**Five-inch FPV quadcopter, ready built**

**Who and why**
- Small film crews and flying schools order it from our catalogue. They want to fly it the day it arrives and mend it themselves.
- It films from its own video set and from an action camera.

**Numbers**
- 1,500 a year.
- Factory cost of 400 dollars with the video set, without the battery.
- 472 g without the battery.
- No more than 310 x 310 mm in plan with propellers fitted, for the carry case.

**Flying**
- Carries a 160 g action camera; its mount bears 10 N (a 6 g turn).
- Hovers 8 minutes without the action camera.
- Reaches 120 km/h.
- Steady picture: no resonance of frame or camera mount at hover.
- Dry weather, dust and grass.

**Cameras**
- Action camera tilts by hand from 5 to 60 degrees up.
- Flight camera sets anywhere from level to 35 degrees up.

**Must fit**
- Battery: six cells, 22.2 V, 1400 mAh, 225 g, XT60 plug.
- Video unit: 30.5 x 32.5 x 14.5 mm, 28 g, M1.6 threads on a 25.5 mm square. Its camera is 20 mm wide, 8.3 g, with M2 threads in its sides.
- Action camera: two 3 mm fingers, M5 cross screw.
- Controller boards: 30.5 mm hole square, so that customers can swap them.
- Propellers: 5-inch class, M5 shaft.
- Video antenna: SMA, 60 mm long.

**Service**
- A propeller changes with one spanner.
- Every damaged frame piece can be replaced with hand tools and a soldering iron.
- Flight settings and recordings are read by USB without removing a screw.

**Constraints**
- Our workshop has no extraction for fibre dust, so no carbon or glass fibre is cut there.
- Suppliers and processes are otherwise open.

# The design

**What the brief asks of the structure**

1. **Load cases.** I allow 550 g for the aircraft, so take-off with battery and action camera is 550 + 225 + 160 = 935 g, or 9.2 N. Each rotor hovers at 2.3 N. At full throttle I expect 16 N a rotor at 30,000 rpm (500 turns a second), to be tested on a stand. Lift goes with speed squared, so hover lies at 500 x √(2.3 / 16) = 190 turns a second. The frame must not ring there.

**A star of upright plates**

2. **Rotor spacing.** The propellers sweep 129.4 mm. The case would allow axes 180 mm apart, but longer arms are heavier and softer. At 148.5 mm the neighbouring discs clear each other by 19 mm, and the whole measures 278 mm square.

3. **Arms on edge.** The usual choice is a flat arm under each motor. The same 3 mm strip stood on edge is (17 / 3)² = 32 times as stiff at its 17 mm root and 17 times at its 12.5 mm end, before windows. One upright plate is weak sideways, so each motor gets two, which meet at 39 degrees and form a triangle with the decks. All eight are alike, with eight windows each.

4. **Two decks, 17 mm apart.** The video unit is 14.5 mm high and lies between them with 2.5 mm to spare. That gap sets the arm's depth. Tenons of 5 x 3 mm locate the arms in both decks. At 8 N an arm and 77 mm from root to rotor axis, the tenons see 8 x 77 / 21 = 29 N. The corner reliefs leave a flat of about 0.8 mm² to bear it, so about 36 MPa even if the clamped shoulders carry nothing.

5. **Battery below, cameras above.** A battery on top would lift the action camera by its own height. Below, it leaves the roof free. The price is that the aircraft lands on its battery; a 2 mm rubber pad lies between battery and deck. A stone could pierce a cell and start a fire, so the battery's straps also hold a skid plate under the pack: 2 mm polycarbonate, 80 x 40 mm, 7 g, with notches that keep the straps in place. It has to go back under every fresh pack. The brief gives no size for the pack, and a longer or wider one needs a larger plate. A drop onto stones has to show whether 2 mm is enough. The pack isn't in the model, so there the plate lies directly under the pad, taped on as it is shipped.

**Stiff metal where the load runs**

6. **Decks, arms and camera cheeks: 7075-T6, 3 mm.** Carbon laminate would be lighter, but we may not cut it, and buying these plates ready cut works against the cost aim. The alloy offers 72 GPa and 500 MPa. Pockets 2.2 mm deep in the facing sides of the decks win back some mass.

7. **Pod plates: phenolic laminate.** They carry a motor only 6.7 mm beyond the arm ends, so I chose a softer and lighter sheet, which the stand test at 16 N has to prove. They can't stand a bolt drawing them together over air. A 12.45 mm spacer beside the 12.5 mm arms lets the bolt nip the arms by 0.05 mm and then bear on metal. The 16.9 mm node posts do the same for the decks.

**Drives**

8. **Motor.** I expect the propeller to need up to 0.19 N m at 30,000 rpm. A bought stator, 22 mm across and 7 mm high, wound for 1750 rpm/V, gives 5.5 mN m an ampere, so it draws 35 A. Its back voltage is 30,000 / 1750 = 17 V, which leaves 5 V of the 22.2 V for losses. Each of the controller's channels has to carry those 35 A. The lasting 0.08 N m takes 15 A a motor, or 60 A in all, which is the plug's nominal rating. There is no reducer.

9. **Rotor.** Lift passes from the shaft through an end screw and washer into the lower 4 x 9 x 4 bearing, 16 N of thrust. Such a small bearing takes about a quarter of its static rating of 200 N that way. The bearings are shielded; the windings stay open for cooling.

10. **Propeller.** At radius 49 the chord rises 3.1 over 9.8 mm, a pitch of 97 mm. At 500 turns a second that is 175 km/h without slip. 120 km/h takes about 340 turns a second without slip, and a flight has to show whether the 60 A to which the throttle is held gives enough. Three polycarbonate blades thicken toward the hub.

**Two cameras on one cage**

11. **Cage.** Two cheeks stand in the top deck on tenons and are screwed to four feet. They arch over the boards and clamp a milled three-prong mount, so the canopy isn't needed to hold a camera. A side load of 10 N at the action camera's centre, about 85 mm above the deck, puts 10 x 85 / 23 = 37 N up or down on each cheek.

12. **Tilt.** The flight camera turns on its lower M2 screws, and its upper pair runs in arc slots that give 0 to 42 degrees. In a 6 g turn it weighs 0.5 N. That puts at most 0.5 x 10 / 5.8 = 0.9 N on the slot screws, which 5 N of clamping holds at a friction of 0.2. The action camera puts about 10 N x 35 mm on its M5 screw. With a friction of 0.2, four faces at 5 mm radius need about 90 N of clamping, which a hand screw gives. The prongs hold that screw 48 mm above the deck. At 44 mm, a camera 28 mm deep with its finger hole 12 mm below the case would touch the roof ribs at about 55 degrees. At 60 degrees its lower rear edge lies 14 x sin 60° - 12 x cos 60° = 6.1 mm below the screw, so at 41.9 mm, and the ribs are 39.3 mm high there: 2.6 mm remain.

**Boards, aerials and leads**

13. **Places.** Speed controller and flight controller stand in rubber grommets on the top deck. The satellite receiver lies under the canopy's sloping rear, with plastic above it. The control aerial sits at the rear left pod, clear of the metal decks.

14. **USB.** A window in the right flank reaches the flight controller. The video unit's socket is hemmed in, so a short lead brings it to the filter board, whose socket faces the open bay.

15. **Leads.** Motor leads follow the outer face of an arm through a PVC guard. Two 12 AWG leads rise inside the tail cover. The video leads have loops between the decks, for the camera's tilt and for lifting the canopy.

**How it is made at 1,500 a year**

- Plates: routed from sheet, with no dies. Inside corners take a 0.8 mm cutter radius, so tenons and mortises have reliefs. The alloy is tumbled and anodised.
- Posts, standoffs and pod spacers: turned from 6061 bar.
- Bell and motor base: 7075, turned, then milled. Shaft: turned titanium. Flux ring: turned from steel tube.
- Prong mount and cage feet: milled 6061.
- Canopy and tail cover: moulded PC-ABS, 1.5 mm walls with draft, side cores for the flank openings.
- Propellers: one two-plate mould for each hand.
- Receiver tray and antenna holder: moulded TPU, sleeved on posts without screws.
- Pads: cut from self-adhesive EPDM. Lead guards: sawn from PVC conduit.
- Circuit boards: FR4, made and populated by a board house.
- Bought: stators, magnets, bearings, video set, receivers, aerials, plug, capacitor, fasteners.

**Order of assembly**

1. Screw the posts, video unit, plug with tail cover and filter board to the bottom deck, and slip the receiver tray over its two posts.
2. Stand the eight arms in their mortises, lower the top deck, which already carries the stack screws and the cage's feet, and tighten it.
3. Build each motor, screw it to its upper pod plate and lower it onto the arms. Slip the antenna holder over the rear left standoffs, add the spacers and close the pods from below.
4. Add the speed controller, solder the leads, then add the flight controller.
5. Build the cage aside, fix it to its feet and slide in the flight camera.
6. Fit the canopy, antenna and pad, and tape the skid plate to the pad. Fit the propellers last, after the direction test.

**Check against the brief**

- Mass 472 g: missed. Rotors 88, stators 72, plates 178, posts and screws 66, shells 35, video 36, boards 25, skid plate 7 and the rest 40 make about 547 g. This is the price of metal plates. Question to the buyer: is 547 g acceptable, or should we buy decks, arms and cheeks ready cut in carbon laminate, which costs more but may save most of the 75 g?
- Cost: not costed. One arm pattern, routed sheet and turned bar serve it, but pieces, video set and assembly have to be priced against the 400 dollars before release.
- Plan size: met, 278 mm of the 310 allowed.
- Mount load of 10 N: to be tested.
- Hover 8 minutes: to be tested. Ideal power is 58 W; at a third overall efficiency plus 10 W of electronics, 90 % of 31 Wh lasts about 9 minutes.
- 120 km/h: to be tested, with the throttle held to 60 A.
- Resonance: missed, with a test to follow the retuning. I estimate the first modes of frame and cage at about 500 Hz. That is far above the 170 to 190 turns a second at hover, but close to full throttle and to the beat of the three blades at hover, 510 to 570 Hz. Arms and cheeks have to be retuned until no mode, with or without the action camera, lies in or near that beat or the hover speed itself; stiffer ones would add mass.
- Flight camera: met, 0 to 42 degrees where 35 are asked.
- Action camera 5 to 60 degrees: met for a camera 28 mm deep with its finger hole 12 mm below the case, which clears the roof ribs by 2.6 mm at 60.
- Dry weather, dust and grass: to be tested, with open windings.
- Interfaces: met, with an XT60 plug, a 25.5 mm square for the video unit, 20 mm between the cheeks, 3.1 mm slots for the fingers, a 30.5 mm square for the boards, M5 shafts and an SMA socket. The battery's two straps come in the box and aren't in the 547 g.
- No carbon or glass fibre cut in our workshop: met, since the boards arrive finished and the pod plates' laminate is to be ordered with paper or cotton in it. That too gives fibre dust, so a supplier with extraction has to rout those plates.
- Propeller with one spanner: met, one M5 nut.
- Frame repair: met, but slow. The speed controller covers four deck screws, so an arm change means taking off canopy, cage and boards. Spare upper pod plates and prong mounts come with their nut or dowel pressed in.
- USB: met for both without removing a screw, through the 16 x 7.5 mm flank window and at the filter board's edge.

Still open:

- There is no fuse, so only pulling the plug ends a short circuit; the buyer has to be asked whether that will do. At 140 A the plug is good for seconds only, so the flight controller is set to hold the throttle to 60 A in all. That leaves at least 16 x 0.08 / 0.19 = 6.7 N a rotor, or 27 N, nearly three times the take-off weight. Before the limit is loosened, a test must show for how many seconds the plug bears more. Until then the 6 g turn for which the camera mount is meant is out of reach, since it takes 6 x 9.2 = 55 N.
- The control aerial's lead passes an arm window and relies on a heat-shrink sleeve, which isn't in the model yet and has to be checked for wear.
- Pod plates may chip in a direct knock. If a drop test loosens a motor, they need a tougher sheet.
- The thick blade roots may show slight sinks. Should these upset the balance of the first mouldings, the roots must be thinned.

The model that follows still lacks the retuned arms and cheeks. I won't release it without them, nor before the buyer has answered on the mass.

design.py (build123d, millimetres) builds the pieces and their assembly, and ends with product, the parts list, where each made piece names the folder of its shop programs. Its other words: bodies: what moves as one, the first standing still; joins: how the copies of a body hold; joints: a tree, each at 0 in the pose drawn; holds_by: the pair that keeps a setting, or hand, or load; stops: copies that meet at the end of a range; cables: drawn only; order: each copy with the way it comes from, and how far; show: about six seconds of the product at work; carries: the load of its use; yearly: how many are made in a year; spec: the ratings, loads, sizes and flows of such a product; drives: what moves each axis; tools: tool points with their payload; balances: it walks, flies, swims or balances. Part 1 of 3:

FILE: design.py
"""Five-inch FPV quadcopter with a star frame of upright truss arms. The nose points to -Y, +X is its left side."""
import functools
import math

from build123d import *


# ---------------------------------------------------------------- frame
MOTOR_XY = 74.25
PLATE_T = 3
PAD_T, SKID_T = 2, 2
NODE_GAP, POD_GAP = 17, 12.5
BOTTOM_Z = SKID_T + PAD_T
LOWER_DECK = BOTTOM_Z + PLATE_T
TOP_Z = LOWER_DECK + NODE_GAP
UPPER_DECK = TOP_Z + PLATE_T
POD_Z = LOWER_DECK + POD_GAP
MOTOR_Z = POD_Z + PLATE_T

M3_CLEAR, M3_CORE, M3_SINK = 3.2, 2.5, 6.72  # countersink for ISO 10642
M2_CLEAR, M2_SINK = 2.2, 4.48
M25_CLEAR, M25_CORE = 2.7, 2.05
ROUTED_R = 0.8  # inside corners of the frame plates
TENON, TENON_H, TENON_PLAY, TENON_CHAMFER = 5, 2.9, 0.1, 0.4
LEAD_IN, MOUTH_R = 0.3, 1  # chamfer of bores and mortises, and the corner that it follows in a mortise

NODE_R, INNER_XY = 46.3, 20
NODE_POST_D, INNER_POST_D, STANDOFF_D, POST_THREAD = 6.5, 5, 7, 7
POST_CHAMFER = 0.3
NODE_NIP = 0.1  # the node posts are shorter than the arms are deep, so that their screws clamp the decks on the arms
NODE_POST_L = NODE_GAP - NODE_NIP
POD_NIP = 0.05  # the pod spacer is shorter than the arms are deep, so that the pod bolt nips the arms and then bears on it
POD_SPACER_L = POD_GAP - POD_NIP

ARM_ROOT, ARM_ANGLE, ARM_SPAN, ARM_END = (4.3, -40.9), 25.5, 63.1, 70.8
ARM_HEEL = 1.4  # shoulder behind the root tenons
ARM_TAPER = (8.3, 53.3)
ARM_WINDOWS = [
    [(4.6, 5), (7.6, 5), (7.6, 13), (4.6, 10)], [(10.8, 5), (19.1, 5), (10.8, 13.2)],
    [(16.1, 12.8), (23.5, 5.3), (23.5, 12)], [(26.8, 11.7), (26.8, 5.4), (33.1, 11.1)],
    [(31.1, 5), (36.6, 5), (36.6, 10.5)], [(39.9, 5), (45.3, 5), (39.9, 10.3)],
    [(44.8, 9.9), (49.6, 5), (49.6, 9.5)], [(52.8, 9.3), (52.8, 5.3), (56.6, 9)]]

WING_TIP, WING_CORNER, WING_ROOT = (51.4, 8.4), (35.3, 22.4), (26.8, 22.4)
NOSE_Y, NOSE_R, BOTTOM_NOSE, TOP_NOSE = -51.5, 13, 7.5, 10
TAB_W, TAB_Y, TAB_R, NUB_W, NUB_Y, NUB_R = 31.4, 64, 3, 10, 69.5, 3.8
TOP_SHOULDER, BOTTOM_HIP, TAB_ROOT_Y = (16.5, -35.5), (25, 24.4), 40
TOP_TAIL = [(23.3, 27.5), (18, 38), (9.9, 51.4)]
AIR_WINDOW = [(2.5, 2.5), (16.5, 2.5), (8.5, 8.5), (2.5, 17)]
PAD_EDGE = [(20, 3.9), (10.9, 10.9), (1.5, 24.2)]
AIR_WINDOW_R, PAD_R = 1.1, 1.5
STRAP_SLOT, STRAP_AT = (15, 2.6), (14.6, 24.8)
SKID, SKID_R, SKID_NOTCH = (40, 80), 4, (1.5, 16)  # the straps run in the notches
# the video set stays plugged together: its camera passes the middle window and draws its lead into the slot, its SMA socket passes the rear window
LEAD_WINDOWS = [((0, -2), (22, 21)), ((0, -20), (8, 20)), ((0, 19), (8.5, 12)), ((26, 0), (6, 12)), ((-26, 0), (6, 12))]
POCKET_DEPTH, POCKET_R = 2.2, 3.2  # lightening pockets in the faces that the decks turn to each other
BOTTOM_POCKETS = [((0, 27), (22, 18)), ((27, 0), (18, 19))]  # middle and size; each has its twin opposite
TOP_POCKETS, WING_POCKET = [((17, 0), (8, 21))], [(22, 8.5), (37, 8.5), (40.5, 14.5), (34.3, 20), (27.5, 20)]

POD_POSTS, POD_CORNER_R, POD_BOLT_Y = [(-10.25, 8.2), (10.25, 8.2)], 4.2, -16
POD_HEEL, POD_HOLLOW, POD_WAIST = (8.9, -21.2), 1.2, (20, 0.6)
POD_WINDOW = [(4.3, -5.3), (7, 5)]
PRESS_NUT_HOLE, SHAFT_HOLE = 4.2, 7

GUARD_L, GUARD_W, GUARD_T, GUARD_WALL, GUARD_AT = 25, 6.2, 2.8, 0.5, (28.8, 6.5)

# ---------------------------------------------------------------- motor 2207, heights from the base's underside
FOOT_CIRCLE, FOOT_D, FOOT_H = 16, 5.6, 4
BASE_HUB_D, BASE_FILLET, COLUMN_D, BASE_BORE = 12, 1.6, 10.6, 8
BEARING_BORE, BEARING_D, BEARING_W, INNER_RING_D, BALL_CIRCLE, BALL_D = 4, 9, 4, 5.6, 6.5, 1.6  # 684ZZ
SEAT_PRESS, JOURNAL_PLAY = 0.012, 0.01  # on diameter; the outer rings are pressed in, and the shaft slides in the inner ones
BEARING_SEAT = BEARING_D - SEAT_PRESS
STATOR_D, STATOR_H, STATOR_Z, TEETH = 22, 7, 6.6, 12
STATOR_TOP = STATOR_Z + STATOR_H
BEARING_Z = (2.6, STATOR_TOP - BEARING_W)
YOKE_D, TOOTH_W, SHOE_T, SLOT_OPENING, END_TURN = 12.6, 1.8, 0.7, 1.4, 1.3
AIR_GAP, MAGNET_T, MAGNET_ARC, POLES = 0.2, 0.9, 18, 14
MAGNET_SEAT, MAGNET_PLAY, MAGNET_SEAT_R = 0.8, 0.05, 1  # each magnet ends in a notch of the bell's lip: depth, play a side, corner
BOND = 0.04  # glue line, on diameter
RING_BORE = STATOR_D + 2 * (AIR_GAP + MAGNET_T)
RING_D, RING_H, BELL_BORE = 26.6, 8, 22.8
BELL_D, BELL_Z, BELL_CEILING, BELL_TOP = 29, 5.2, 15.3, 18.7
BELL_LIP_D, BELL_BAND, BELL_RIM, BELL_SEAT_D = 27.8, (9.5, 12), (12.2, 16.8), 12.4
RING_Z, WINDOW_Z = STATOR_TOP - RING_H, BELL_CEILING - 0.2
SPOKE_PAIRS, SPOKE_W, SPOKE_ROOT, SPOKE_SPREAD, WINDOW_R, WINDOW_CORNER = 5, 1.1, 5.6, 38, (6.8, 12.5), 0.8
SHAFT_SEAT_D, SHAFT_PRESS, COLLAR_D, COLLAR_T = 5.5, 0.03, 7, 0.85
SHAFT_TOP, PROP_THREAD, PROP_THREAD_L, SHAFT_HOLLOW = 31.5, 5, 8, (2, 8)
END_SCREW, END_THREAD_L, END_CORE, END_DRILL_L, END_WASHER = 2.5, 5.5, M25_CORE, 7, (5.5, 0.5)

# ---------------------------------------------------------------- propeller 5.1 x 3.6 x 3
HUB_D, HUB_H, HUB_BORE, HUB_WAIST, BLADES = 13, 6.8, 5.1, 0.4, 3
ROOT_BLEND = 0.6  # each blade thickens toward the hub and runs into it with this radius
HUB_POCKET = (4.5, 1.4, 4.5)  # circle radius, width, depth
# radius, leading edge (across, high), trailing edge (across, high), greatest thickness, thickness at the trailing edge
# Full sections that end in a land, thinnest where the blade is fastest; polycarbonate does not fill a feather edge
BLADE = [(4.5, (4, 4.4), (-4, 2.1), 3.4, 2.2), (9, (4.6, 4.9), (-3.9, 1.5), 2.7, 1.5), (14, (6.2, 5.6), (-4.6, 0.6), 2.2, 1),
         (21, (7.2, 6), (-5, 0), 1.9, 0.9), (30, (7.4, 5.6), (-4.4, 0.2), 1.75, 0.9), (40, (7.4, 5), (-3.4, 0.7), 1.6, 0.8),
         (49, (7.3, 4.3), (-2.5, 1.2), 1.5, 0.7), (56, (6.9, 3.8), (-1.9, 1.5), 1.4, 0.55), (60, (6.1, 3.4), (-1.7, 1.6), 1.3, 0.5),
         (63, (4.1, 2.9), (-1.5, 1.7), 1.2, 0.5), (64.7, (0.8, 2.2), (-1.5, 1.7), 1, 0.5)]
CAMBER, BLADE_NOSE = 0.04, 0.2  # fractions of the chord
CHORD_STATIONS = (0, 0.01, 0.04, 0.1, 0.2, 0.4, 0.6, 0.8, 0.9, 1)

# ---------------------------------------------------------------- canopy, heights from the upper deck
WALL = 1.5
ROOF_H, ROOF_HALF, ROOF_Y, BELT_H, BELT = 39, 15.7, (-14.5, 17), 18.3, (26.5, 17)
DECK_SLOPE, BELT_LEDGE = 35, 0.7
NOSE_HALF, NOSE_H, NOSE_TOP_Y, BROW, NOSE_BEVEL = (15.1, 14.5), 34.4, -35, (-43.7, 21.4), 0.8
TAIL_END, TAIL_SIDE = 69.5, [(8.6, 53.4), (4.8, 67.2)]
FRONT_SCREW, REAR_SCREW = (-27, 30), (28.2, 18.7)
FRONT_SEAT, REAR_SEAT, SEAT_D, CONE_WASHER = 14.4, 16.5, 7.4, (1, 1.8)
CHEEK_NOTCH = [(-50, -1), (-36.6, -1), (-31, 8), (-31, BROW[1]), (-50, BROW[1])]
LENS_WINDOW = [(10.8, 15), (10.8, 26), (5.3, 30.2)]
MOUNT_OPENING = [(14, -33.3), (14, -15.5), (9, -11)]
ROOF_RIBS, RIB_W, RIB_H, RIB_START = [(-10, 30.6), (0, 35), (10, 30.6)], 1.4, 2.2, (-7.3, 0.5)
WING_RIBS, WING_RIB_Y, WING_RIB_H = (35, 40), (-10, -3, 9), 1.3
WING_H = ((28, 8.7), (50.9, 4.4))
WING_PANEL = [(29.3, 18.2), (34, 18.2), (34, 21.2), (28.6, 21.2)]
NUT_WELL_D, NUT_WELL_Z, NUT_BOSS_D = 7.8, 3.6, 10
NUT_POCKET_D, M3_NUT_H, WASHER_T = 7, 2.4, 0.5  # the canopy sits over the nuts that clamp the side nodes
GROOVE_PITCH, GROOVE_W, GROOVE_DEPTH, GROOVE_LENGTHS = 3.4, 0.8, 0.4, (1.5, 3, 3.8, 3.8)  # from the middle outward
GILLS, GILL, GILL_PITCH, GILL_FAN = 3, [(39.5, 15), (50, 9), (50, 11), (39.5, 17)], 4.5, 0.1  # each lower one falls less steeply
TAIL_VENTS, TAIL_VENT_Y, TAIL_VENT_H, TAIL_VENT_Z, TAIL_VENT_PITCH = 3, [(57.5, 65.5), (67.5, 72)], 1.2, 2.4, 2.5
DECK_VENT = [(6.3, 39), (10, 39), (6.3, 42.5)]
USB_WINDOW = (16, 7.5)
SMA_Y, SMA_HOLE = 43.3, 6.5
GPS_SIZE, GPS_Y, GPS_FENCE, GPS_PLAY = (18, 18, 5), 26.8, (1.2, 2.4), 0.15  # under the rear deck, behind the action camera

# ---------------------------------------------------------------- camera cage, heights from the upper deck
CAMERA_W, CAMERA_H, CAMERA_PIVOT, CAMERA_SCREWS, CAMERA_TILT = 20, 19.5, (-39.5, 11), 5.8, 42  # DJI O3 camera
CAMERA_BACK, CAMERA_FRONT, LENS_D = 10, 10.2, 19
CHEEK_FRONT = [(-24, 0), (-24, 21), (-19.5, 25.5), (19, 25.5), (23.5, 21), (23.5, 0)]  # arch over the boards
CHEEK_BACK = [(38.5, 0), (33, 22.5), (16.5, 34), (-32, 34), (-41, 20.8), (-43.2, 20.8), (-43.2, 6), (-38.5, 0)]
CAMERA_PAD, CAMERA_PAD_AT, CAMERA_PAD_R, CAMERA_PAD_SQUEEZE = (10.6, 12.2, 0.5), (-37, 14.1), 1.5, 0.1
CHEEK_TENON_Y = 34.5
CAGE_FOOT, CAGE_FOOT_Y, CAGE_FOOT_SINK, CAGE_FOOT_BEVEL = (4.6, 8.8, 6), 26.4, 0.5, 2  # one at each leg of a cheek; the bevel clears the camera
CAGE_SCREW, CAGE_SCREW_AT, FOOT_SCREW_Y = 2.5, (28, 3), 24.4  # through the cheek, and up through the top plate
DOWEL_AT, DOWEL_D, DOWEL_L, DOWEL_SEAT, DOWEL_HOLE = (-20, 29.5), 3, 26, 2.98, 3.05
MOUNT_SCREW, MOUNT_TAIL = (-9, 29.5), -5.5  # these screws clamp the cheeks on the mount
CROSS_POST_D, CROSS_END_D, CROSS_PLAY, CROSS_HALF = 6.5, 5, 0.15, 15.1
PRONG_T, PRONG_GAP, PRONG_D, PRONG_AT, PRONG_HOLE = 3, 3.1, 15, (-23.7, 48), 5.2  # GoPro three-prong mount for 3 mm fingers, M5
MOUNT_Z, MOUNT_R, MOUNT_BLEND, PRONG_BOSS = (26, 33), 3, 4.2, (11, 2)

# ---------------------------------------------------------------- tail cover and XT60E1-M plug, heights from the lower deck
XT60_Y, XT60_BODY, XT60_PINS, XT60_SCREWS, XT60_FLANGE, XT60_H = 57.3, (15.7, 8.1), 7.2, 21, (26, 9, 2.5), 7
COVER_FRONT, COVER_H, COVER_CHAMFER = 50.3, (7.5, 12), 3
COVER_VENTS = (14, 16.5)
COVER_BOSS_D, COVER_PILOT, PLUG_SCREW, PLUG_SCREW_CLEAR, PLUG_SINK = 4.6, 1.8, (2.2, 10), 2.4, 4

# ---------------------------------------------------------------- electronics
BOARD_T, STACK_PITCH, STACK_HOLE, BOARD_R = 1.6, 30.5, 4, 3  # 30.5 mm flight stack
ESC_SIZE, FC_SIZE = (44, 42), (38, 38)
GROMMET_D, GROMMET_FLANGE = 6, 3
GROMMET_H = 2 * GROMMET_FLANGE + BOARD_T
ESC_Z = UPPER_DECK + M3_NUT_H + GROMMET_FLANGE
FC_Z = ESC_Z + GROMMET_H
USB_Z = FC_Z + BOARD_T + 1.7
BATTERY_PADS, PHASE_PAD_X, PHASE_PAD_Y = (8.5, 17.6), 20, (2, 6, 10)
BATTERY_HOLE, PHASE_HOLE = 3, 2.2
CAPACITOR_PADS, SOCKET_INSET, FRONT_SOCKET_X = (2.5, 19.3), 3.2, 5.5
VIDEO_SIZE, VIDEO_PITCH = (30.5, 32.5, 14.5), 25.5  # DJI O3 air unit, M1.6
VIDEO_CLEAR, VIDEO_SPOT = 1.8, (3.8, 1)  # the heads are let in, away from the pack
VIDEO_SOCKET, VIDEO_COAX, VIDEO_PIGTAIL, VIDEO_USB = (0.9, 8.5), (-9, 7), (8, 10.5), (-5, 7)  # along each face, and up
USB_SHELL, SERVICE_PLUG = (8.25, 2.4, 6.65), (9, 11, 6)  # USB Type-C plug, angled
USB_GRIP = 0.03
CAPACITOR_D, CAPACITOR_L, CAPACITOR_Y = 10, 20, 26
FILTER_AT, FILTER_SCREW, FILTER_SPACER = (-32.3, 15.9), (7.7, 2.1), 3
FILTER_SIZE, FILTER_R, FILTER_OFFSET = (20, 16), 4.5, -1.5  # it lies along the arm, so that its USB-C socket faces the open bay
FILTER_PADS, SERVICE_SOCKET_X = [(5.1, -6.2), (7.6, -6.2)], -1.5
TRAY_AT, TRAY_SIZE, TRAY_WALL, TRAY_NOTCH = (29.5, 0), (15, 22, 9), 1.5, (6, 4)
TRAY_SLEEVE, TRAY_BAR, SLEEVE_PLAY = 7.8, (4, 4.5), 0.1
RECEIVER_SIZE = (11, 18, 5)
SLEEVE_D, BRIDGE, BRIDGE_HALF = 9.2, (10.6, 12.6, 4.2), 7.8
LUG_AT, LUG_AF, LUG_T, LUG_X, LUG_LEAN = (14.9, 5.7), 10.4, 2.4, 6.4, 28
T_HUB, T_SPAN, T_ARM_D = (17, 3), 52, 1
LUG_EYE = T_HUB[1] - 0.3  # the soft lugs stretch over the antenna's hub

UP = (Align.CENTER, Align.CENTER, Align.MIN)
DOWN = (Align.CENTER, Align.CENTER, Align.MAX)
SIDES = (1, -1)
ROTORS = {"front left": (1, -1), "front right": (-1, -1), "rear right": (-1, 1), "rear left": (1, 1)}
NODES = [(0, -NODE_R), (0, NODE_R)]
SIDE_NODES = [(NODE_R, 0), (-NODE_R, 0)]
FEET = [(FOOT_CIRCLE / 2 * x, FOOT_CIRCLE / 2 * y) for x, y in ((1, 0), (0, 1), (-1, 0), (0, -1))]
FILTER_PLACE = Pos(*FILTER_AT) * Rot(0, 0, ARM_ANGLE)
FILTER_SCREWS = [(side * FILTER_SCREW[0], side * FILTER_SCREW[1]) for side in SIDES]
FILTER_HOLES = [tuple((FILTER_PLACE * Pos(*at)).position)[:2] for at in FILTER_SCREWS]
CAGE_FOOT_X = (CAMERA_W - CAGE_FOOT[0]) / 2
FOOT_SCREWS = [(x * CAGE_FOOT_X, y * FOOT_SCREW_Y) for x, y in ROTORS.values()]
CHEEK_MORTISES = [Pos(x * (CAMERA_W + PLATE_T) / 2, y * CHEEK_TENON_Y) * Rot(0, 0, 90) for x, y in ROTORS.values()]
XT60_HOLES = [(side * XT60_SCREWS / 2, XT60_Y) for side in SIDES]


# ---------------------------------------------------------------- layout helpers
def square(pitch):
    return [(x * pitch / 2, y * pitch / 2) for x, y in ROTORS.values()]


def both_sides(half):
    """A whole outline from its +X half, which is listed from front to rear."""
    return [*half, *[(-x, y) for x, y in reversed(half)]]


def outline(points, mode=Mode.ADD):
    """A polygon through the points, in whichever sense they run."""
    area = sum(a[0] * b[1] - b[0] * a[1] for a, b in zip(points, [*points[1:], points[0]]))
    return Polygon(*(points if area > 0 else points[::-1]), align=None, mode=mode)


def rounded(points, radius):
    with BuildSketch() as shape:
        outline(points)
        fillet(shape.vertices(), radius)
    return shape.sketch


def corners_at(sketch, points):
    return [v for v in sketch.vertices() if any(math.dist((v.X, v.Y), p) < 0.01 for p in points)]


def pod_place(rotor, z=0.0):
    """A pod's frame: +Y points outward along the diagonal."""
    x, y = ROTORS[rotor]
    return Pos(x * MOTOR_XY, y * MOTOR_XY, z) * Rot(0, 0, math.degrees(math.atan2(y, x)) - 90)


def arm_root(node, side):
    """An arm in plan: the origin at its inner tenon, +X along it. node: degrees round from the nose."""
    return Rot(0, 0, node) * Pos(side * ARM_ROOT[0], ARM_ROOT[1]) * Rot(0, 0, -ARM_ANGLE if side > 0 else 180 + ARM_ANGLE)


ARMS = [arm_root(node, side) for node in (0, 90, 180, 270) for side in SIDES]
POD_MORTISES = [pod_place("front left").inverse() * arm * Pos(ARM_SPAN, 0) for arm in (arm_root(0, 1), arm_root(90, -1))]
# the arm that carries each motor's leads, and the side of it that faces outward
LEAD_ARMS = {"front left": (arm_root(90, -1), 1), "front right": (arm_root(270, 1), -1),
             "rear right": (arm_root(270, -1), 1), "rear left": (arm_root(90, 1), -1)}


def corner_relief(corner, way):
    """The middle of the cutter's relief at a square inside corner; way: from the corner to that middle."""
    reach = (ROUTED_R - 0.05) / math.hypot(*way)
    return corner[0] + way[0] * reach, corner[1] + way[1] * reach


def mortise(length=TENON, width=PLATE_T):
    """A slot for a tenon of plate, with its corners relieved."""
    l, w = length + TENON_PLAY, width + TENON_PLAY
    with BuildSketch() as slot:
        Rectangle(l, w)
        with Locations(*[corner_relief((x * l / 2, y * w / 2), (-x, -y)) for x in SIDES for y in SIDES]):
            Circle(ROUTED_R)
    return slot.sketch


def mortise_mouths(places, z, up=True):
    """Chamfers the mortises of the plate that is being built, on the face where the tenons enter."""
    with BuildPart(mode=Mode.PRIVATE) as mouth:
        with BuildSketch():
            RectangleRounded(TENON + TENON_PLAY + 2 * LEAD_IN, PLATE_T + TENON_PLAY + 2 * LEAD_IN, MOUTH_R + LEAD_IN)
        extrude(amount=-2 * LEAD_IN, taper=45)
    with Locations(*[Pos(0, 0, z) * place * Rot(0 if up else 180, 0, 0) for place in places]):
        add(mouth.part, mode=Mode.SUBTRACT)


def tenon(x, z, way):
    """A tenon on the edge at height z of the sketch that is being built; way: 1 up, -1 down."""
    t, h, c = TENON / 2, TENON_H, TENON_CHAMFER
    outline([(x + a, z + way * b) for a, b in both_sides([(t, 0), (t, h - c), (t - c, h)])])


def sunk_holes(points, z, up=True, d=M3_CLEAR, sink=M3_SINK):
    with Locations(*[Pos(x, y, z) * Rot(0 if up else 180, 0, 0) for x, y in points]):
        CounterSinkHole(d / 2, sink / 2, counter_sink_angle=90)


def turned(points):
    """Revolves a closed (radius, height) profile about Z, in the part that is being built."""
    revolve(Plane.XZ * Face(Wire.make_polygon([(r, z, 0) for r, z in points])), Axis.Z)


def across(points, x0, x1):
    """A prism along X with a (y, z) outline."""
    with BuildPart() as prism:
        with BuildSketch(Plane.YZ.offset(x0)):
            outline(points)
        extrude(amount=x1 - x0)
    return prism.part


def upright(points, z0, z1):
    with BuildPart() as prism:
        with BuildSketch(Plane.XY.offset(z0)):
            outline(points)
        extrude(amount=z1 - z0)
    return prism.part


# ---------------------------------------------------------------- frame plates
def air_windows():
    return [rounded([(x * a, y * b) for a, b in AIR_WINDOW], AIR_WINDOW_R) for x in SIDES for y in SIDES]


def deck_waist():
    """The side wing of both decks, from front to rear."""
    return [(x, -y) for x, y in (WING_ROOT, WING_CORNER, WING_TIP)] + [WING_TIP, WING_CORNER]


def twin_pockets(pockets):
    """Each pocket and its twin across the middle, in the sketch that is being built."""
    for (x, y), size in pockets:
        with Locations((x, y), (-x, -y)):
            RectangleRounded(*size, POCKET_R)


def xt60_section(play=0.0):
    """XT60: the square end, at +X, is plus, and the bevelled end is minus."""
    w, h = XT60_BODY[0] / 2 + play, XT60_BODY[1] / 2 + play
    return [(w, -h), (w, h), (2.5 - w, h), (-w, h - 2.5), (-w, 2.5 - h), (2.5 - w, -h)]


def make_bottom_plate():
    tab_root, tab_corner = (TAB_W / 2, TAB_ROOT_Y), (TAB_W / 2, TAB_Y)
    nub = [(NUB_W / 2, TAB_Y), (NUB_W / 2, NUB_Y)]
    with BuildPart() as plate:
        with BuildSketch() as plan:
            outline(both_sides([(BOTTOM_NOSE, NOSE_Y), *deck_waist(), BOTTOM_HIP, tab_root, tab_corner, *nub]))
            fillet(corners_at(plan, both_sides([(BOTTOM_NOSE, NOSE_Y)])), NOSE_R)
            fillet(corners_at(plan, both_sides([tab_corner])), TAB_R)
            fillet(corners_at(plan, both_sides([nub[1]])), NUB_R)
            fillet(corners_at(plan, both_sides([tab_root, nub[0], BOTTOM_HIP, (WING_ROOT[0], -WING_ROOT[1])])), 1.6)
            add(air_windows(), mode=Mode.SUBTRACT)
            with Locations(*ARMS):
                add(mortise(), mode=Mode.SUBTRACT)
            with GridLocations(2 * STRAP_AT[0], 2 * STRAP_AT[1], 2, 2):
                SlotOverall(*STRAP_SLOT, rotation=90, mode=Mode.SUBTRACT)
            with Locations((0, XT60_Y)):
                add(rounded(xt60_section(0.35), ROUTED_R), mode=Mode.SUBTRACT)
        extrude(amount=PLATE_T)
        with BuildSketch(Plane.XY.offset(PLATE_T)):
            twin_pockets(BOTTOM_POCKETS)
        extrude(amount=-POCKET_DEPTH, mode=Mode.SUBTRACT)
        mortise_mouths(ARMS, PLATE_T)
        with Locations(*[Pos(*at) * Rot(180, 0, 0) for at in square(VIDEO_PITCH)]):
            CounterBoreHole(VIDEO_CLEAR / 2, VIDEO_SPOT[0] / 2, VIDEO_SPOT[1])
        sunk_holes(XT60_HOLES, 0, up=False, d=PLUG_SCREW_CLEAR, sink=PLUG_SINK)
        sunk_holes(NODES + SIDE_NODES + square(2 * INNER_XY), 0, up=False)
        sunk_holes(FILTER_HOLES, 0, up=False, d=M2_CLEAR, sink=M2_SINK)
    return plate.part


def make_top_plate():
    nose = (TOP_NOSE, NOSE_Y)
    with BuildPart() as plate:
        with BuildSketch() as plan:
            outline(both_sides([nose, TOP_SHOULDER, *deck_waist(), WING_ROOT, *TOP_TAIL]))
            fillet(corners_at(plan, both_sides([nose])), NOSE_R)
            fillet(corners_at(plan, both_sides([TOP_SHOULDER, TOP_TAIL[0], WING_ROOT, (WING_ROOT[0], -WING_ROOT[1])])), 1.6)
            with Locations(*ARMS, *CHEEK_MORTISES):
                add(mortise(), mode=Mode.SUBTRACT)
            for at, size in LEAD_WINDOWS:
                with Locations(at):
                    RectangleRounded(*size, 2, mode=Mode.SUBTRACT)
            with Locations(*SIDE_NODES, *square(STACK_PITCH)):
                Circle(M3_CLEAR / 2, mode=Mode.SUBTRACT)
            with Locations(*FOOT_SCREWS):
                Circle(M25_CLEAR / 2, mode=Mode.SUBTRACT)
        extrude(amount=PLATE_T)
        with BuildSketch(Plane.XY.offset(PLATE_T)):
            with GridLocations(2 * CAGE_FOOT_X, 2 * CAGE_FOOT_Y, 2, 2):
                add(mortise(*CAGE_FOOT[:2]))
        extrude(amount=-CAGE_FOOT_SINK, mode=Mode.SUBTRACT)
        with BuildSketch():
            twin_pockets(TOP_POCKETS)
            add([rounded([(x * a, y * b) for a, b in WING_POCKET], POCKET_R) for x in SIDES for y in SIDES])
        extrude(amount=POCKET_DEPTH, mode=Mode.SUBTRACT)
        mortise_mouths(ARMS, 0, up=False)
        mortise_mouths(CHEEK_MORTISES, PLATE_T)
        sunk_holes(NODES + square(2 * INNER_XY), PLATE_T)
    return plate.part


def make_arm_plate():
    t, a, b = TENON / 2, ARM_SPAN - TENON / 2, ARM_SPAN + TENON / 2
    shoulders = [((t, 0), (1, -1)), ((a, 0), (-1, -1)), ((b, 0), (1, -1)), ((b, POD_GAP), (1, 1)), ((a, POD_GAP), (-1, 1)), ((t, NODE_GAP), (1, 1)),
                 ((-t, NODE_GAP), (-1, 4)), ((-t, 0), (-1, -4))]
    with BuildPart() as arm:
        with BuildSketch():
            outline([(-t - ARM_HEEL, 0), (ARM_END, 0), (ARM_END, POD_GAP), (ARM_TAPER[1], POD_GAP), (ARM_TAPER[0], NODE_GAP), (-t - ARM_HEEL, NODE_GAP)])
            for x, depth in ((0, NODE_GAP), (ARM_SPAN, POD_GAP)):
                tenon(x, 0, -1)
                tenon(x, depth, 1)
            with Locations(*[corner_relief(*shoulder) for shoulder in shoulders]):
                Circle(ROUTED_R, mode=Mode.SUBTRACT)
            add([rounded(window, ROUTED_R) for window in ARM_WINDOWS], mode=Mode.SUBTRACT)
        extrude(amount=PLATE_T)
    return arm.part


def hollow(place, chord, depth):
    """Curves an edge of the sketch that is being built inward; place: the middle of the chord, with +Y pointing outward."""
    radius = (chord ** 2 / 4 + depth ** 2) / (2 * depth)
    with Locations(place * Pos(0, radius - depth)):
        Circle(radius, mode=Mode.SUBTRACT)


def pod_plan(waisted):
    """A pod plate's outline with its mortises; waisted: its outer edge and its flanks curve in."""
    x, y = POD_POSTS[1]
    nose, heel = (x + POD_CORNER_R + 0.9, y + POD_CORNER_R), POD_HEEL
    flank = math.degrees(math.atan2(nose[1] - heel[1], nose[0] - heel[0]))
    with BuildSketch() as plan:
        outline(both_sides([heel, nose]))
        fillet(corners_at(plan, both_sides([nose])), POD_CORNER_R)
        fillet(corners_at(plan, both_sides([heel])), 3)
        hollow(Pos(0, heel[1]) * Rot(0, 0, 180), 2 * heel[0] - 7, 0.8)
        if waisted:
            hollow(Pos(0, nose[1]), 2 * x - 1, POD_HOLLOW)
            for side in SIDES:
                hollow(Pos(side * (nose[0] + heel[0]) / 2, (nose[1] + heel[1]) / 2) * Rot(0, 0, side * (flank - 180)), *POD_WAIST)
        with Locations(*POD_MORTISES):
            add(mortise(), mode=Mode.SUBTRACT)
    return plan.sketch


def make_lower_pod_plate():
    with BuildPart() as plate:
        with BuildSketch():
            add(pod_plan(waisted=True))
            add(rounded(both_sides(POD_WINDOW), 1.6), mode=Mode.SUBTRACT)
        extrude(amount=PLATE_T)
        mortise_mouths(POD_MORTISES, PLATE_T)
        sunk_holes([*POD_POSTS, (0, POD_BOLT_Y)], 0, up=False)
    return plate.part


def make_upper_pod_plate():
    with BuildPart() as plate:
        with BuildSketch():
            add(pod_plan(waisted=False))
            Circle(SHAFT_HOLE / 2, mode=Mode.SUBTRACT)
            with Locations((0, POD_BOLT_Y)):
                Circle(PRESS_NUT_HOLE / 2, mode=Mode.SUBTRACT)
        extrude(amount=PLATE_T)
        mortise_mouths(POD_MORTISES, 0, up=False)
        sunk_holes(POD_POSTS, PLATE_T)
        sunk_holes(FEET, 0, up=False)
    return plate.part


def camera_holes():
    """The pivot and the arc slot of the flight camera, in the sketch that is being built."""
    with Locations(CAMERA_PIVOT):
        Circle(M2_CLEAR / 2, mode=Mode.SUBTRACT)
    with BuildLine(mode=Mode.PRIVATE) as swing:
        CenterArc(CAMERA_PIVOT, CAMERA_SCREWS, 91 - CAMERA_TILT, CAMERA_TILT - 2)
    SlotArc(swing.edge(), M2_CLEAR, mode=Mode.SUBTRACT)


def make_camera_cheek():
    """Lies flat: its X is the aircraft's Y. Each leg stands in the top plate on a tenon and is screwed to a foot."""
    feet = [((side * CAGE_SCREW_AT[0], CAGE_SCREW_AT[1]), M25_CLEAR) for side in SIDES]
    with BuildPart() as cheek:
        with BuildSketch() as side:
            outline(CHEEK_FRONT + CHEEK_BACK)
            fillet(corners_at(side, CHEEK_FRONT[1:5] + CHEEK_BACK[1:4]), 3)
            fillet(corners_at(side, CHEEK_BACK[4:7]), 1)
            for y in (-CHEEK_TENON_Y, CHEEK_TENON_Y):
                tenon(y, 0, -1)
                with Locations(*[corner_relief((y + way * TENON / 2, 0), (way, -1)) for way in SIDES]):
                    Circle(ROUTED_R, mode=Mode.SUBTRACT)
            for at, d in ((FRONT_SCREW, M3_CLEAR), (DOWEL_AT, DOWEL_HOLE), (MOUNT_SCREW, M3_CLEAR), (REAR_SCREW, CROSS_END_D), *feet):
                with Locations(at):
                    Circle(d / 2, mode=Mode.SUBTRACT)
            camera_holes()
        extrude(amount=PLATE_T)
    return cheek.part


def make_camera_pad():
    """Lies as the cheek does, under the heads of the camera's screws."""
    with BuildPart() as pad:
        with BuildSketch():
            with Locations(CAMERA_PAD_AT):
                RectangleRounded(*CAMERA_PAD[:2], CAMERA_PAD_R)
            camera_holes()
        extrude(amount=CAMERA_PAD[2])
    return pad.part


def pad_outline():
    return both_sides([(x, -y) for x, y in reversed(PAD_EDGE)] + PAD_EDGE)


def make_battery_pad():
    with BuildPart() as pad:
        with BuildSketch():
            add(rounded(pad_outline(), PAD_R))
            add(air_windows(), mode=Mode.SUBTRACT)
        extrude(amount=PAD_T)
    return pad.part


def make_skid_plate():
    """Flies strapped under the pack, which is sold apart; it is shipped taped to the battery pad."""
    width, length = SKID
    with BuildPart() as plate:
        with BuildSketch():
            RectangleRounded(width, length, SKID_R)
            with GridLocations(width, 2 * STRAP_AT[1], 2, 2):
                RectangleRounded(2 * SKID_NOTCH[0], SKID_NOTCH[1], ROUTED_R, mode=Mode.SUBTRACT)
        extrude(amount=SKID_T)
    return plate.part


def make_lead_guard():
    with BuildPart() as guard:
        with BuildSketch(Plane.YZ):
            RectangleRounded(GUARD_T, GUARD_W, GUARD_WALL + 0.1)
            RectangleRounded(GUARD_T - 2 * GUARD_WALL, GUARD_W - 2 * GUARD_WALL, 0.1, mode=Mode.SUBTRACT)
        extrude(amount=GUARD_L / 2, both=True)
    return guard.part


# ---------------------------------------------------------------- posts and mount
def post_profile(d, length):
    c = POST_CHAMFER
    return [(0, 0), (d / 2 - c, 0), (d / 2, c), (d / 2, length - c), (d / 2 - c, length), (0, length)]


def tapped_ends(length):
    """A core hole right through, tapped M3 from each end."""
    Cylinder(M3_CORE / 2, length, align=UP, mode=Mode.SUBTRACT)
    with Locations((0, 0, 0), (0, 0, length - POST_THREAD)):
        Cylinder(3 / 2, POST_THREAD, align=UP, mode=Mode.SUBTRACT)


def tapped_post(d, length):
    with BuildPart() as post:
        turned(post_profile(d, length))
        tapped_ends(length)
    return post.part


def make_pod_standoff():
    return tapped_post(STANDOFF_D, POD_GAP)


def make_pod_spacer():
    """Stands round the pod bolt and carries its preload from plate to plate."""
    with BuildPart() as post:
        turned(post_profile(STANDOFF_D, POD_SPACER_L))
        Cylinder(M3_CLEAR / 2, POD_SPACER_L, align=UP, mode=Mode.SUBTRACT)
        chamfer(post.edges().filter_by(GeomType.CIRCLE).group_by(SortBy.RADIUS)[0], LEAD_IN)
    return post.part


def make_node_post():
    return tapped_post(NODE_POST_D, NODE_POST_L)


def make_inner_post():
    return tapped_post(INNER_POST_D, NODE_GAP)


def make_side_post():
    """Tapped right through: the wing bolt draws it onto the bottom plate and stands on as a stud."""
    with BuildPart() as post:
        turned(post_profile(NODE_POST_D, NODE_POST_L))
        Cylinder(3 / 2, NODE_POST_L, align=UP, mode=Mode.SUBTRACT)
    return post.part


def make_cross_post():
    with BuildPart() as post:
        turned(post_profile(CROSS_END_D - CROSS_PLAY, 2 * CROSS_HALF))
        with Locations((0, 0, CROSS_HALF)):
            Cylinder(CROSS_POST_D / 2, CAMERA_W)
        tapped_ends(2 * CROSS_HALF)
    return post.part


def cage_foot_side():
    _, length, height = CAGE_FOOT
    with BuildSketch() as side:
        with Locations((CAGE_FOOT_Y, -CAGE_FOOT_SINK)):
            Rectangle(length, height, align=(Align.CENTER, Align.MIN))
        chamfer(side.vertices().group_by(Axis.Y)[-1].sort_by(Axis.X)[-1], CAGE_FOOT_BEVEL)
    return side.sketch


def make_cage_foot():
    """Lies on its side: its X points away from the aircraft's middle, its Y is up. Both holes are tapped right through."""
    with BuildPart() as foot:
        extrude(cage_foot_side(), amount=CAGE_FOOT[0] / 2, both=True)
        with Locations(Pos(*CAGE_SCREW_AT), Pos(FOOT_SCREW_Y, 0) * Rot(90, 0, 0)):
            Hole(CAGE_SCREW / 2)
    return foot.part


def mount_side():
    """The outline of the whole mount, seen along the cross screw."""
    (y, z), r, (low, high) = PRONG_AT, PRONG_D / 2, MOUNT_Z
    with BuildSketch() as side:
        outline([(y - r, low), (MOUNT_TAIL, low), (MOUNT_TAIL, high), (y + r, high), (y + r, z), (y - r, z)])
        fillet(corners_at(side, [(y - r, low), (MOUNT_TAIL, low), (MOUNT_TAIL, high)]), MOUNT_R)
        fillet(corners_at(side, [(y + r, high)]), MOUNT_BLEND)
        with Locations(PRONG_AT):
            Circle(r)
    return side.sketch


def make_prong_mount():
    """Lies on its side: its X is the aircraft's Y, its Y is up, and +Z is the aircraft's left."""
    pitch, outer = PRONG_T + PRONG_GAP, 1.5 * PRONG_T + PRONG_GAP
    with BuildPart() as mount:
        extrude(mount_side(), amount=CAMERA_W / 2, both=True)
        with Locations((PRONG_AT[0], MOUNT_Z[1], 0)):
            with Locations((0, 0, pitch / 2), (0, 0, -pitch / 2)):
                Box(2 * PRONG_D, 2 * PRONG_D, PRONG_GAP, align=(Align.CENTER, Align.MIN, Align.CENTER), mode=Mode.SUBTRACT)
            with Locations((0, 0, outer + 2), (0, 0, -outer - 2)):
                Box(2 * PRONG_D, 2 * PRONG_D, 4, align=(Align.CENTER, Align.MIN, Align.CENTER), mode=Mode.SUBTRACT)
        with Locations((*PRONG_AT, -outer)):
            Cylinder(PRONG_BOSS[0] / 2, PRONG_BOSS[1], align=DOWN)
        with Locations((*PRONG_AT, -pitch / 2)):
            Cylinder(PRONG_HOLE / 2, CAMERA_W, align=UP, mode=Mode.SUBTRACT)
            Cylinder(5 / 2, CAMERA_W, align=DOWN, mode=Mode.SUBTRACT)
        with Locations((*DOWEL_AT, 0)):
            Hole(DOWEL_SEAT / 2)
        with Locations((*FRONT_SCREW, -CAMERA_W / 2), (*MOUNT_SCREW, -CAMERA_W / 2)):
            tapped_ends(CAMERA_W)
    return mount.part


# ---------------------------------------------------------------- motor
def base_plan():
    with BuildSketch() as plan:
        Circle(BASE_HUB_D / 2)
        with PolarLocations(FOOT_CIRCLE / 2, len(FEET)):
            Circle(FOOT_D / 2)
        fillet([v for v in plan.vertices() if abs(v.X) > 0.1 and abs(v.Y) > 0.1], BASE_FILLET)
    return plan.sketch


def make_motor_base():
    seat, column, c = BEARING_SEAT / 2, (COLUMN_D - BOND) / 2, LEAD_IN
    low, high = BEARING_Z[0] + BEARING_W, BEARING_Z[1]
    with BuildPart() as base:
        extrude(base_plan(), amount=FOOT_H)
        turned([(0, 0), (BASE_HUB_D / 2, 0), (BASE_HUB_D / 2, STATOR_Z), (column, STATOR_Z), (column, STATOR_TOP - 0.2), (column - 0.2, STATOR_TOP), (0, STATOR_TOP)])
        with BuildSketch(Plane.XZ):
            outline([(0, 0), (seat + c, 0), (seat, c), (seat, low), (BASE_BORE / 2, low), (BASE_BORE / 2, high), (seat, high),
                     (seat, STATOR_TOP - 0.2), (seat + 0.2, STATOR_TOP), (0, STATOR_TOP)])
        revolve(axis=Axis.Z, mode=Mode.SUBTRACT)
        with Locations(*FEET):
            Hole(3 / 2)
    return base.part


def bell_windows():
    """The openings between the five V-shaped pairs of spokes."""
    with BuildSketch() as windows:
        Circle(WINDOW_R[1])
        Circle(WINDOW_R[0], mode=Mode.SUBTRACT)
        with PolarLocations(SPOKE_ROOT, SPOKE_PAIRS):
            for side in SIDES:
                Rectangle(WINDOW_R[1], SPOKE_W, rotation=side * SPOKE_SPREAD, align=(Align.MIN, Align.CENTER), mode=Mode.SUBTRACT)
        offset(amount=-WINDOW_CORNER)
        offset(amount=WINDOW_CORNER)
    return windows.sketch


def bell_section():
    r, ring, bore, c = BELL_D / 2, RING_D / 2, SHAFT_SEAT_D / 2, LEAD_IN
    with BuildSketch() as section:
        with BuildLine():
            TangentArc((r, BELL_BAND[0]), (BELL_LIP_D / 2, BELL_Z), tangent=(0, -1))
            Line((r, BELL_BAND[0]), (r, BELL_BAND[1]))
            TangentArc((r, BELL_BAND[1]), BELL_RIM, tangent=(0, 1))
            Polyline(BELL_RIM, (BELL_SEAT_D / 2, BELL_TOP), (bore, BELL_TOP), (bore, BELL_CEILING + c), (bore + c, BELL_CEILING), (BELL_BORE / 2, BELL_CEILING),
                     (BELL_BORE / 2, RING_Z + RING_H), (ring, RING_Z + RING_H), (ring, BELL_Z + 0.2), (ring + 0.2, BELL_Z), (BELL_LIP_D / 2, BELL_Z))
        make_face()
    return section.sketch

def magnet_seat():
    """The notch in the bell's lip that spaces and stops one magnet."""
    inner, outer, turn = BELL_BORE / 2 - 2 * MAGNET_SEAT_R, RING_D / 2 - MAGNET_PLAY, math.tan(math.radians(MAGNET_ARC / 2))
    with BuildSketch() as seat:
        outline([(r, side * (r * turn + MAGNET_PLAY)) for r, side in ((inner, -1), (RING_D, -1), (RING_D, 1), (inner, 1))])
        Circle(outer, mode=Mode.INTERSECT)
        fillet(seat.vertices().filter_by(lambda v: abs(v.Y) > 1), MAGNET_SEAT_R)
    return seat.sketch


def make_bell():
    with BuildPart() as bell:
        revolve(Plane.XZ * bell_section(), Axis.Z)
        extrude(Pos(0, 0, WINDOW_Z) * bell_windows(), amount=BELL_TOP, dir=(0, 0, 1), mode=Mode.SUBTRACT)
        with BuildSketch(Plane.XY.offset(STATOR_TOP)):
            with PolarLocations(0, POLES):
                add(magnet_seat())
        extrude(amount=MAGNET_SEAT, mode=Mode.SUBTRACT)
    return bell.part


def make_flux_ring():
    r = (RING_D - BOND) / 2
    with BuildPart() as ring:
        turned([(RING_BORE / 2, 0), (r, 0), (r, RING_H - LEAD_IN), (r - LEAD_IN, RING_H), (RING_BORE / 2, RING_H)])
    return ring.part


def shaft_profile():
    journal, seat, thread, c = (BEARING_BORE - JOURNAL_PLAY) / 2, (SHAFT_SEAT_D + SHAFT_PRESS) / 2, PROP_THREAD / 2, LEAD_IN
    collar, step = BELL_CEILING - COLLAR_T, BELL_TOP - 0.2
    return [(journal - 0.2, BEARING_Z[0]), (journal, BEARING_Z[0] + 0.2), (journal, collar), (COLLAR_D / 2, collar), (COLLAR_D / 2, BELL_CEILING),
            (seat, BELL_CEILING), (seat, step - 0.5), (thread, step), (thread, SHAFT_TOP - 2 * c), (thread - 2 * c, SHAFT_TOP)]


def make_shaft():
    tip = math.tan(math.radians(31))
    foot, (hollow, depth) = BEARING_Z[0], SHAFT_HOLLOW
    with BuildPart() as shaft:
        turned([(END_SCREW / 2, foot), *shaft_profile(), (hollow / 2, SHAFT_TOP), (hollow / 2, SHAFT_TOP - depth), (0, SHAFT_TOP - depth - hollow / 2 * tip),
                (0, foot + END_DRILL_L + END_CORE / 2 * tip), (END_CORE / 2, foot + END_DRILL_L), (END_CORE / 2, foot + END_THREAD_L), (END_SCREW / 2, foot + END_THREAD_L)])
    return shaft.part


@functools.cache
def make_stator_core():
    with BuildPart() as core:
        with BuildSketch():
            Circle(STATOR_D / 2)
            Circle(STATOR_D / 2 - SHOE_T, mode=Mode.SUBTRACT)
            with PolarLocations(STATOR_D / 2, TEETH, 180 / TEETH):
                Rectangle(3, SLOT_OPENING, mode=Mode.SUBTRACT)
            with PolarLocations(0, TEETH):
                Rectangle(STATOR_D / 2 - SHOE_T / 2, TOOTH_W, align=(Align.MIN, Align.CENTER))
            Circle(YOKE_D / 2)
            Circle(COLUMN_D / 2, mode=Mode.SUBTRACT)
        extrude(amount=STATOR_H)
    return core.part


def make_stator_winding():
    inner, outer = YOKE_D / 2 + 0.3, STATOR_D / 2 - SHOE_T - 0.4
    with BuildPart() as coil:
        with BuildSketch(Plane.YZ.offset(inner)):
            RectangleRounded(3.2, STATOR_H + 2 * END_TURN, 1.2)
            Rectangle(TOOTH_W, STATOR_H, mode=Mode.SUBTRACT)
        extrude(amount=outer - inner)
    with BuildPart() as winding:
        with Locations((0, 0, STATOR_H / 2)), PolarLocations(0, TEETH):
            add(coil.part)
        turned([(inner + 0.3, -1), (inner + 1, -1), (inner + 1, -0.3), (inner + 0.3, -0.3)])  # crossovers between the coils
    return winding.part


def make_magnet():
    inner, outer, length = STATOR_D / 2 + AIR_GAP, (RING_BORE - BOND) / 2, STATOR_H + MAGNET_SEAT
    with BuildPart() as magnet:
        with BuildSketch(Plane.XZ):
            outline([(inner, 0), (outer, 0), (outer, length), (inner, length)])
        revolve(axis=Axis.Z, revolution_arc=MAGNET_ARC)
    return magnet.part


# ---------------------------------------------------------------- propeller
def mean_line(radius, lead, trail, hand, s):
    """The point of a section's cambered mean line at the fraction s of its chord; hand 1 turns anticlockwise seen from above."""
    y, z = (a + s * (b - a) for a, b in zip(lead, trail))
    return Vector(radius, hand * y, z + 4 * CAMBER * math.dist(lead, trail) * s * (1 - s))


def blade_point(radius, lead, trail, thick, land, hand, s, side):
    """On the back (side 1) or face (-1) of an aerofoil with an elliptical nose and a tapering tail.
    The thickness is laid off along the axis at the nose, where the mould parts, and square to the chord at the tail."""
    pitch = math.atan2(lead[1] - trail[1], lead[0] - trail[0])
    tail = (s - BLADE_NOSE) / (1 - BLADE_NOSE)
    depth = thick * math.sqrt(1 - (1 - s / BLADE_NOSE) ** 2) if tail < 0 else thick - (thick - land) * tail ** 4
    way = Vector(0, 0, (1 - s) / math.cos(pitch)) + Vector(0, -hand * math.sin(pitch), math.cos(pitch)) * s
    return mean_line(radius, lead, trail, hand, s) + way * side * depth / 2


def blade_section(row, hand):
    way = [(s, 1) for s in CHORD_STATIONS[::-1]] + [(s, -1) for s in CHORD_STATIONS[1:]]
    points = [blade_point(*row, hand, s, side) for s, side in way]
    return Wire([Edge.make_spline(points, parameters=[-side * math.sqrt(s) for s, side in way]), Edge.make_line(points[-1], points[0])])


@functools.cache
def propeller(hand):
    r, bore, lean = HUB_D / 2, HUB_BORE / 2, 0.1
    circle, width, depth = HUB_POCKET
    with BuildPart() as prop:
        turned([(0, 0), (r - lean, 0), (r, HUB_WAIST), (r - lean, HUB_H), (0, HUB_H)])
        with PolarLocations(0, BLADES):
            add(Solid.make_loft([blade_section(row, hand) for row in BLADE]))
        fillet([e for e in prop.edges().filter_by(GeomType.BSPLINE) if math.hypot(e.center().X, e.center().Y) <= r], ROOT_BLEND)
        with BuildSketch(Plane.XZ):
            outline([(0, 0), (bore + LEAD_IN, 0), (bore, LEAD_IN), (bore, HUB_WAIST), (bore + 0.06, HUB_H), (0, HUB_H)])
        revolve(axis=Axis.Z, mode=Mode.SUBTRACT)
        with PolarLocations(circle, 2 * BLADES, 90 / BLADES):
            Cone(width / 2 + 0.1, width / 2, depth, align=UP, mode=Mode.SUBTRACT)
    return prop.part


def make_propeller_ccw():
    return propeller(1)


def make_propeller_cw():
    return propeller(-1)


# ---------------------------------------------------------------- faceted shells
def faceted(facets, inside, inset=0.0):
    """A convex body on z = 0, symmetric about X = 0. Each facet is three of its corners; inset gives the room in it."""
    with BuildPart() as body:
        with Locations((0, 0, -1 if inset else 0)):
            Box(160, 160, 60, align=UP)
        for facet in facets:
            for side in SIDES:
                a, b, c = (Vector(side * x, y, z) for x, y, z in facet)
                normal = (b - a).cross(c - a).normalized()
                normal *= math.copysign(1, normal.dot(a - Vector(inside)))
                if side > 0 or abs(normal.X) > 1e-6:
                    split(bisect_by=Plane(a - normal * inset, z_dir=normal), keep=Keep.BOTTOM)
    return body.part


def crosswise(a, b):
    """The facet through two (y, z) points that runs across the aircraft."""
    return (0, *a), (0, *b), (1, *a)


def lengthwise(a, b):
    """The facet through two (x, z) points that runs fore and aft."""
    return (a[0], 0, a[1]), (b[0], 0, b[1]), (a[0], 1, a[1])


def wall_at(y):
    return crosswise((y, 0), (y, 1))


def level(z):
    return crosswise((0, z), (1, z))


def deck_height(y):
    return ROOF_H - (y - ROOF_Y[1]) * math.tan(math.radians(DECK_SLOPE))


def wing_height(x):
    (x0, z0), (x1, z1) = WING_H
    return z0 + (z1 - z0) * (x - x0) / (x1 - x0)


DECK = crosswise((ROOF_Y[1], ROOF_H), (50, deck_height(50)))
TAPER = ((16.3, 32, 28.5), (17.8, 38, 0), (9.8, 51.4, 0))
FLANK_FRONT, FLANK_REAR = (BELT[0], -BELT[1], BELT_H), (BELT[0], BELT[1], BELT_H)
NOSE_SIDE = lengthwise((NOSE_HALF[0], 0), (NOSE_HALF[1], NOSE_H))
NOSE_FACE = crosswise((NOSE_TOP_Y, NOSE_H), BROW)
NOSE_EDGE = ((NOSE_HALF[1] - NOSE_BEVEL, NOSE_TOP_Y, NOSE_H), (NOSE_HALF[1], NOSE_TOP_Y + NOSE_BEVEL, NOSE_H), (NOSE_HALF[1] - NOSE_BEVEL, *BROW))
WING_ENDS = [lengthwise((WING_TIP[0], 0), (WING_TIP[0] - 0.02, 1.2)), lengthwise((WING_TIP[0], 1.2), WING_H[1])]
WING_FACES = [crosswise((side * WING_CORNER[1], 0), (side * BELT[1], 8)) for side in SIDES]
WING_MOUTHS = [((WING_TIP[0], side * WING_TIP[1], 0), (WING_CORNER[0], side * WING_CORNER[1], 0), (35.5, side * 16.8, 7.3)) for side in SIDES]
TAIL_FLANK = ((*TAIL_SIDE[0], 0), (*TAIL_SIDE[1], 0), (TAIL_SIDE[1][0] - 0.7, TAIL_SIDE[1][1], 10))
TAIL_CORNER = ((*TAIL_SIDE[1], 0), (2.5, TAIL_END, 0), (2.2, TAIL_END - 0.5, 10))
# each body of the canopy: its facets, and a point inside it
HOOD = [level(ROOF_H), DECK, lengthwise((ROOF_HALF, ROOF_H), (BELT[0], BELT_H)), lengthwise((BELT[0], BELT_H), (28, 0)),
        ((ROOF_HALF, ROOF_Y[0], ROOF_H), FLANK_FRONT, (15, -30.2, BELT_H)), (FLANK_FRONT, (15, -30.2, BELT_H), (26.4, -22.6, 0)),
        ((ROOF_HALF, 13, ROOF_H), FLANK_REAR, (17, 24.5, BELT_H)), (FLANK_REAR, (17, 24.5, BELT_H), (26.4, 23, 0)),
        crosswise((ROOF_Y[0], ROOF_H), (-19, NOSE_H)), wall_at(-39), wall_at(33)], (0, 0, 10)
LEDGE_FRONT, LEDGE_REAR = [(BELT[0] + BELT_LEDGE, side * (BELT[1] + BELT_LEDGE / 2), BELT_H) for side in (-1, 1)]
WAIST = [level(BELT_H), lengthwise((BELT[0] + BELT_LEDGE, BELT_H), (28.2, 0)), (LEDGE_FRONT, (15, -31.3, BELT_H), (26.6, -22.6, 0)),
         (LEDGE_REAR, (17, 25.3, BELT_H), (26.6, 23, 0)), wall_at(-38), wall_at(32)], (0, 0, 10)
SPINE = [level(ROOF_H), DECK, lengthwise((17.8, 0), (ROOF_HALF, ROOF_H)), TAPER, wall_at(0), wall_at(56)], (0, 20, 10)
SKIRT = [((16.8, 25, 16), (23, 27.5, 0), (17.8, 38, 0)), TAPER, level(18), wall_at(20), wall_at(42)], (0, 30, 5)
NOSE = [level(NOSE_H), NOSE_SIDE, NOSE_FACE, wall_at(-45), wall_at(-10)], (0, -25, 10)
WINGS = [lengthwise(*WING_H), *WING_ENDS, *WING_FACES], (0, 0, 2)
TAIL = [TAIL_FLANK, TAIL_CORNER, crosswise((52, 14.8), (70, 10.5)), ((7.9, 53, 12), (3.9, 67.7, 9.3), (4.5, 53, 14.6)),
        crosswise((TAIL_END, 0), (TAIL_END - 0.5, 10)), wall_at(47)], (0, 58, 4)
SMA_PLACE = Pos(0, SMA_Y, deck_height(SMA_Y)) * Rot(-DECK_SLOPE, 0, 0)
GPS_PLACE = Pos(0, GPS_Y, deck_height(GPS_Y)) * Rot(-DECK_SLOPE, 0, 0) * Pos(0, 0, -WALL)
SMA_AXIS = [0, math.sin(math.radians(DECK_SLOPE)), math.cos(math.radians(DECK_SLOPE))]


@functools.cache
def canopy_hull():
    """The canopy's outside as one solid, with its ribs, grooves and sunk panels."""
    rise = RIB_H * math.tan(math.radians(DECK_SLOPE / 2))
    with BuildPart() as hull:
        for facets, inside in (HOOD, WAIST, SPINE, SKIRT, (NOSE[0] + [NOSE_EDGE], NOSE[1]), TAIL, (WINGS[0] + WING_MOUTHS, WINGS[1])):
            add(faceted(facets, inside))
        for x, end in ROOF_RIBS:
            knee = end - 7
            add(across([(RIB_START[0] - 1, ROOF_H - 0.3), (RIB_START[1], ROOF_H + RIB_H), (ROOF_Y[1] + rise, ROOF_H + RIB_H), (knee + rise, deck_height(knee) + RIB_H),
                        (end, deck_height(end) - 0.3), (ROOF_Y[1], ROOF_H - 0.5)], x - RIB_W / 2, x + RIB_W / 2))
        for side in SIDES:
            for x in WING_RIBS:
                z, (start, crest, end) = wing_height(x), WING_RIB_Y
                add(across([(start, z - 0.3), (crest, z + WING_RIB_H), (end, z + WING_RIB_H), (end + 0.2, z - 0.3)], side * x - RIB_W / 2, side * x + RIB_W / 2))
        wing = faceted(*WINGS)
        for x in SIDES:
            for y in SIDES:
                add(upright([(x * a, y * b) for a, b in WING_PANEL], 0, 12) - Pos(0, 0, -0.7) * wing, mode=Mode.SUBTRACT)
        lean = (NOSE_TOP_Y - BROW[0]) / (NOSE_H - BROW[1])
        for k, length in enumerate(GROOVE_LENGTHS):
            y, z = NOSE_TOP_Y - length * lean, NOSE_H - length
            groove = [(y - 1, z), (y + GROOVE_DEPTH, z), (NOSE_TOP_Y + GROOVE_DEPTH + lean, NOSE_H + 1), (y - 1, NOSE_H + 1)]
            with GridLocations((2 * k + 1) * GROOVE_PITCH, 0, 2, 1):
                add(across(groove, -GROOVE_W / 2, GROOVE_W / 2), mode=Mode.SUBTRACT)
        with Locations(*[(*node, NUT_WELL_Z) for node in SIDE_NODES]):
            Cone(NUT_WELL_D / 2, NUT_WELL_D / 2 + 0.1, 5, align=UP, mode=Mode.SUBTRACT)
    return hull.part
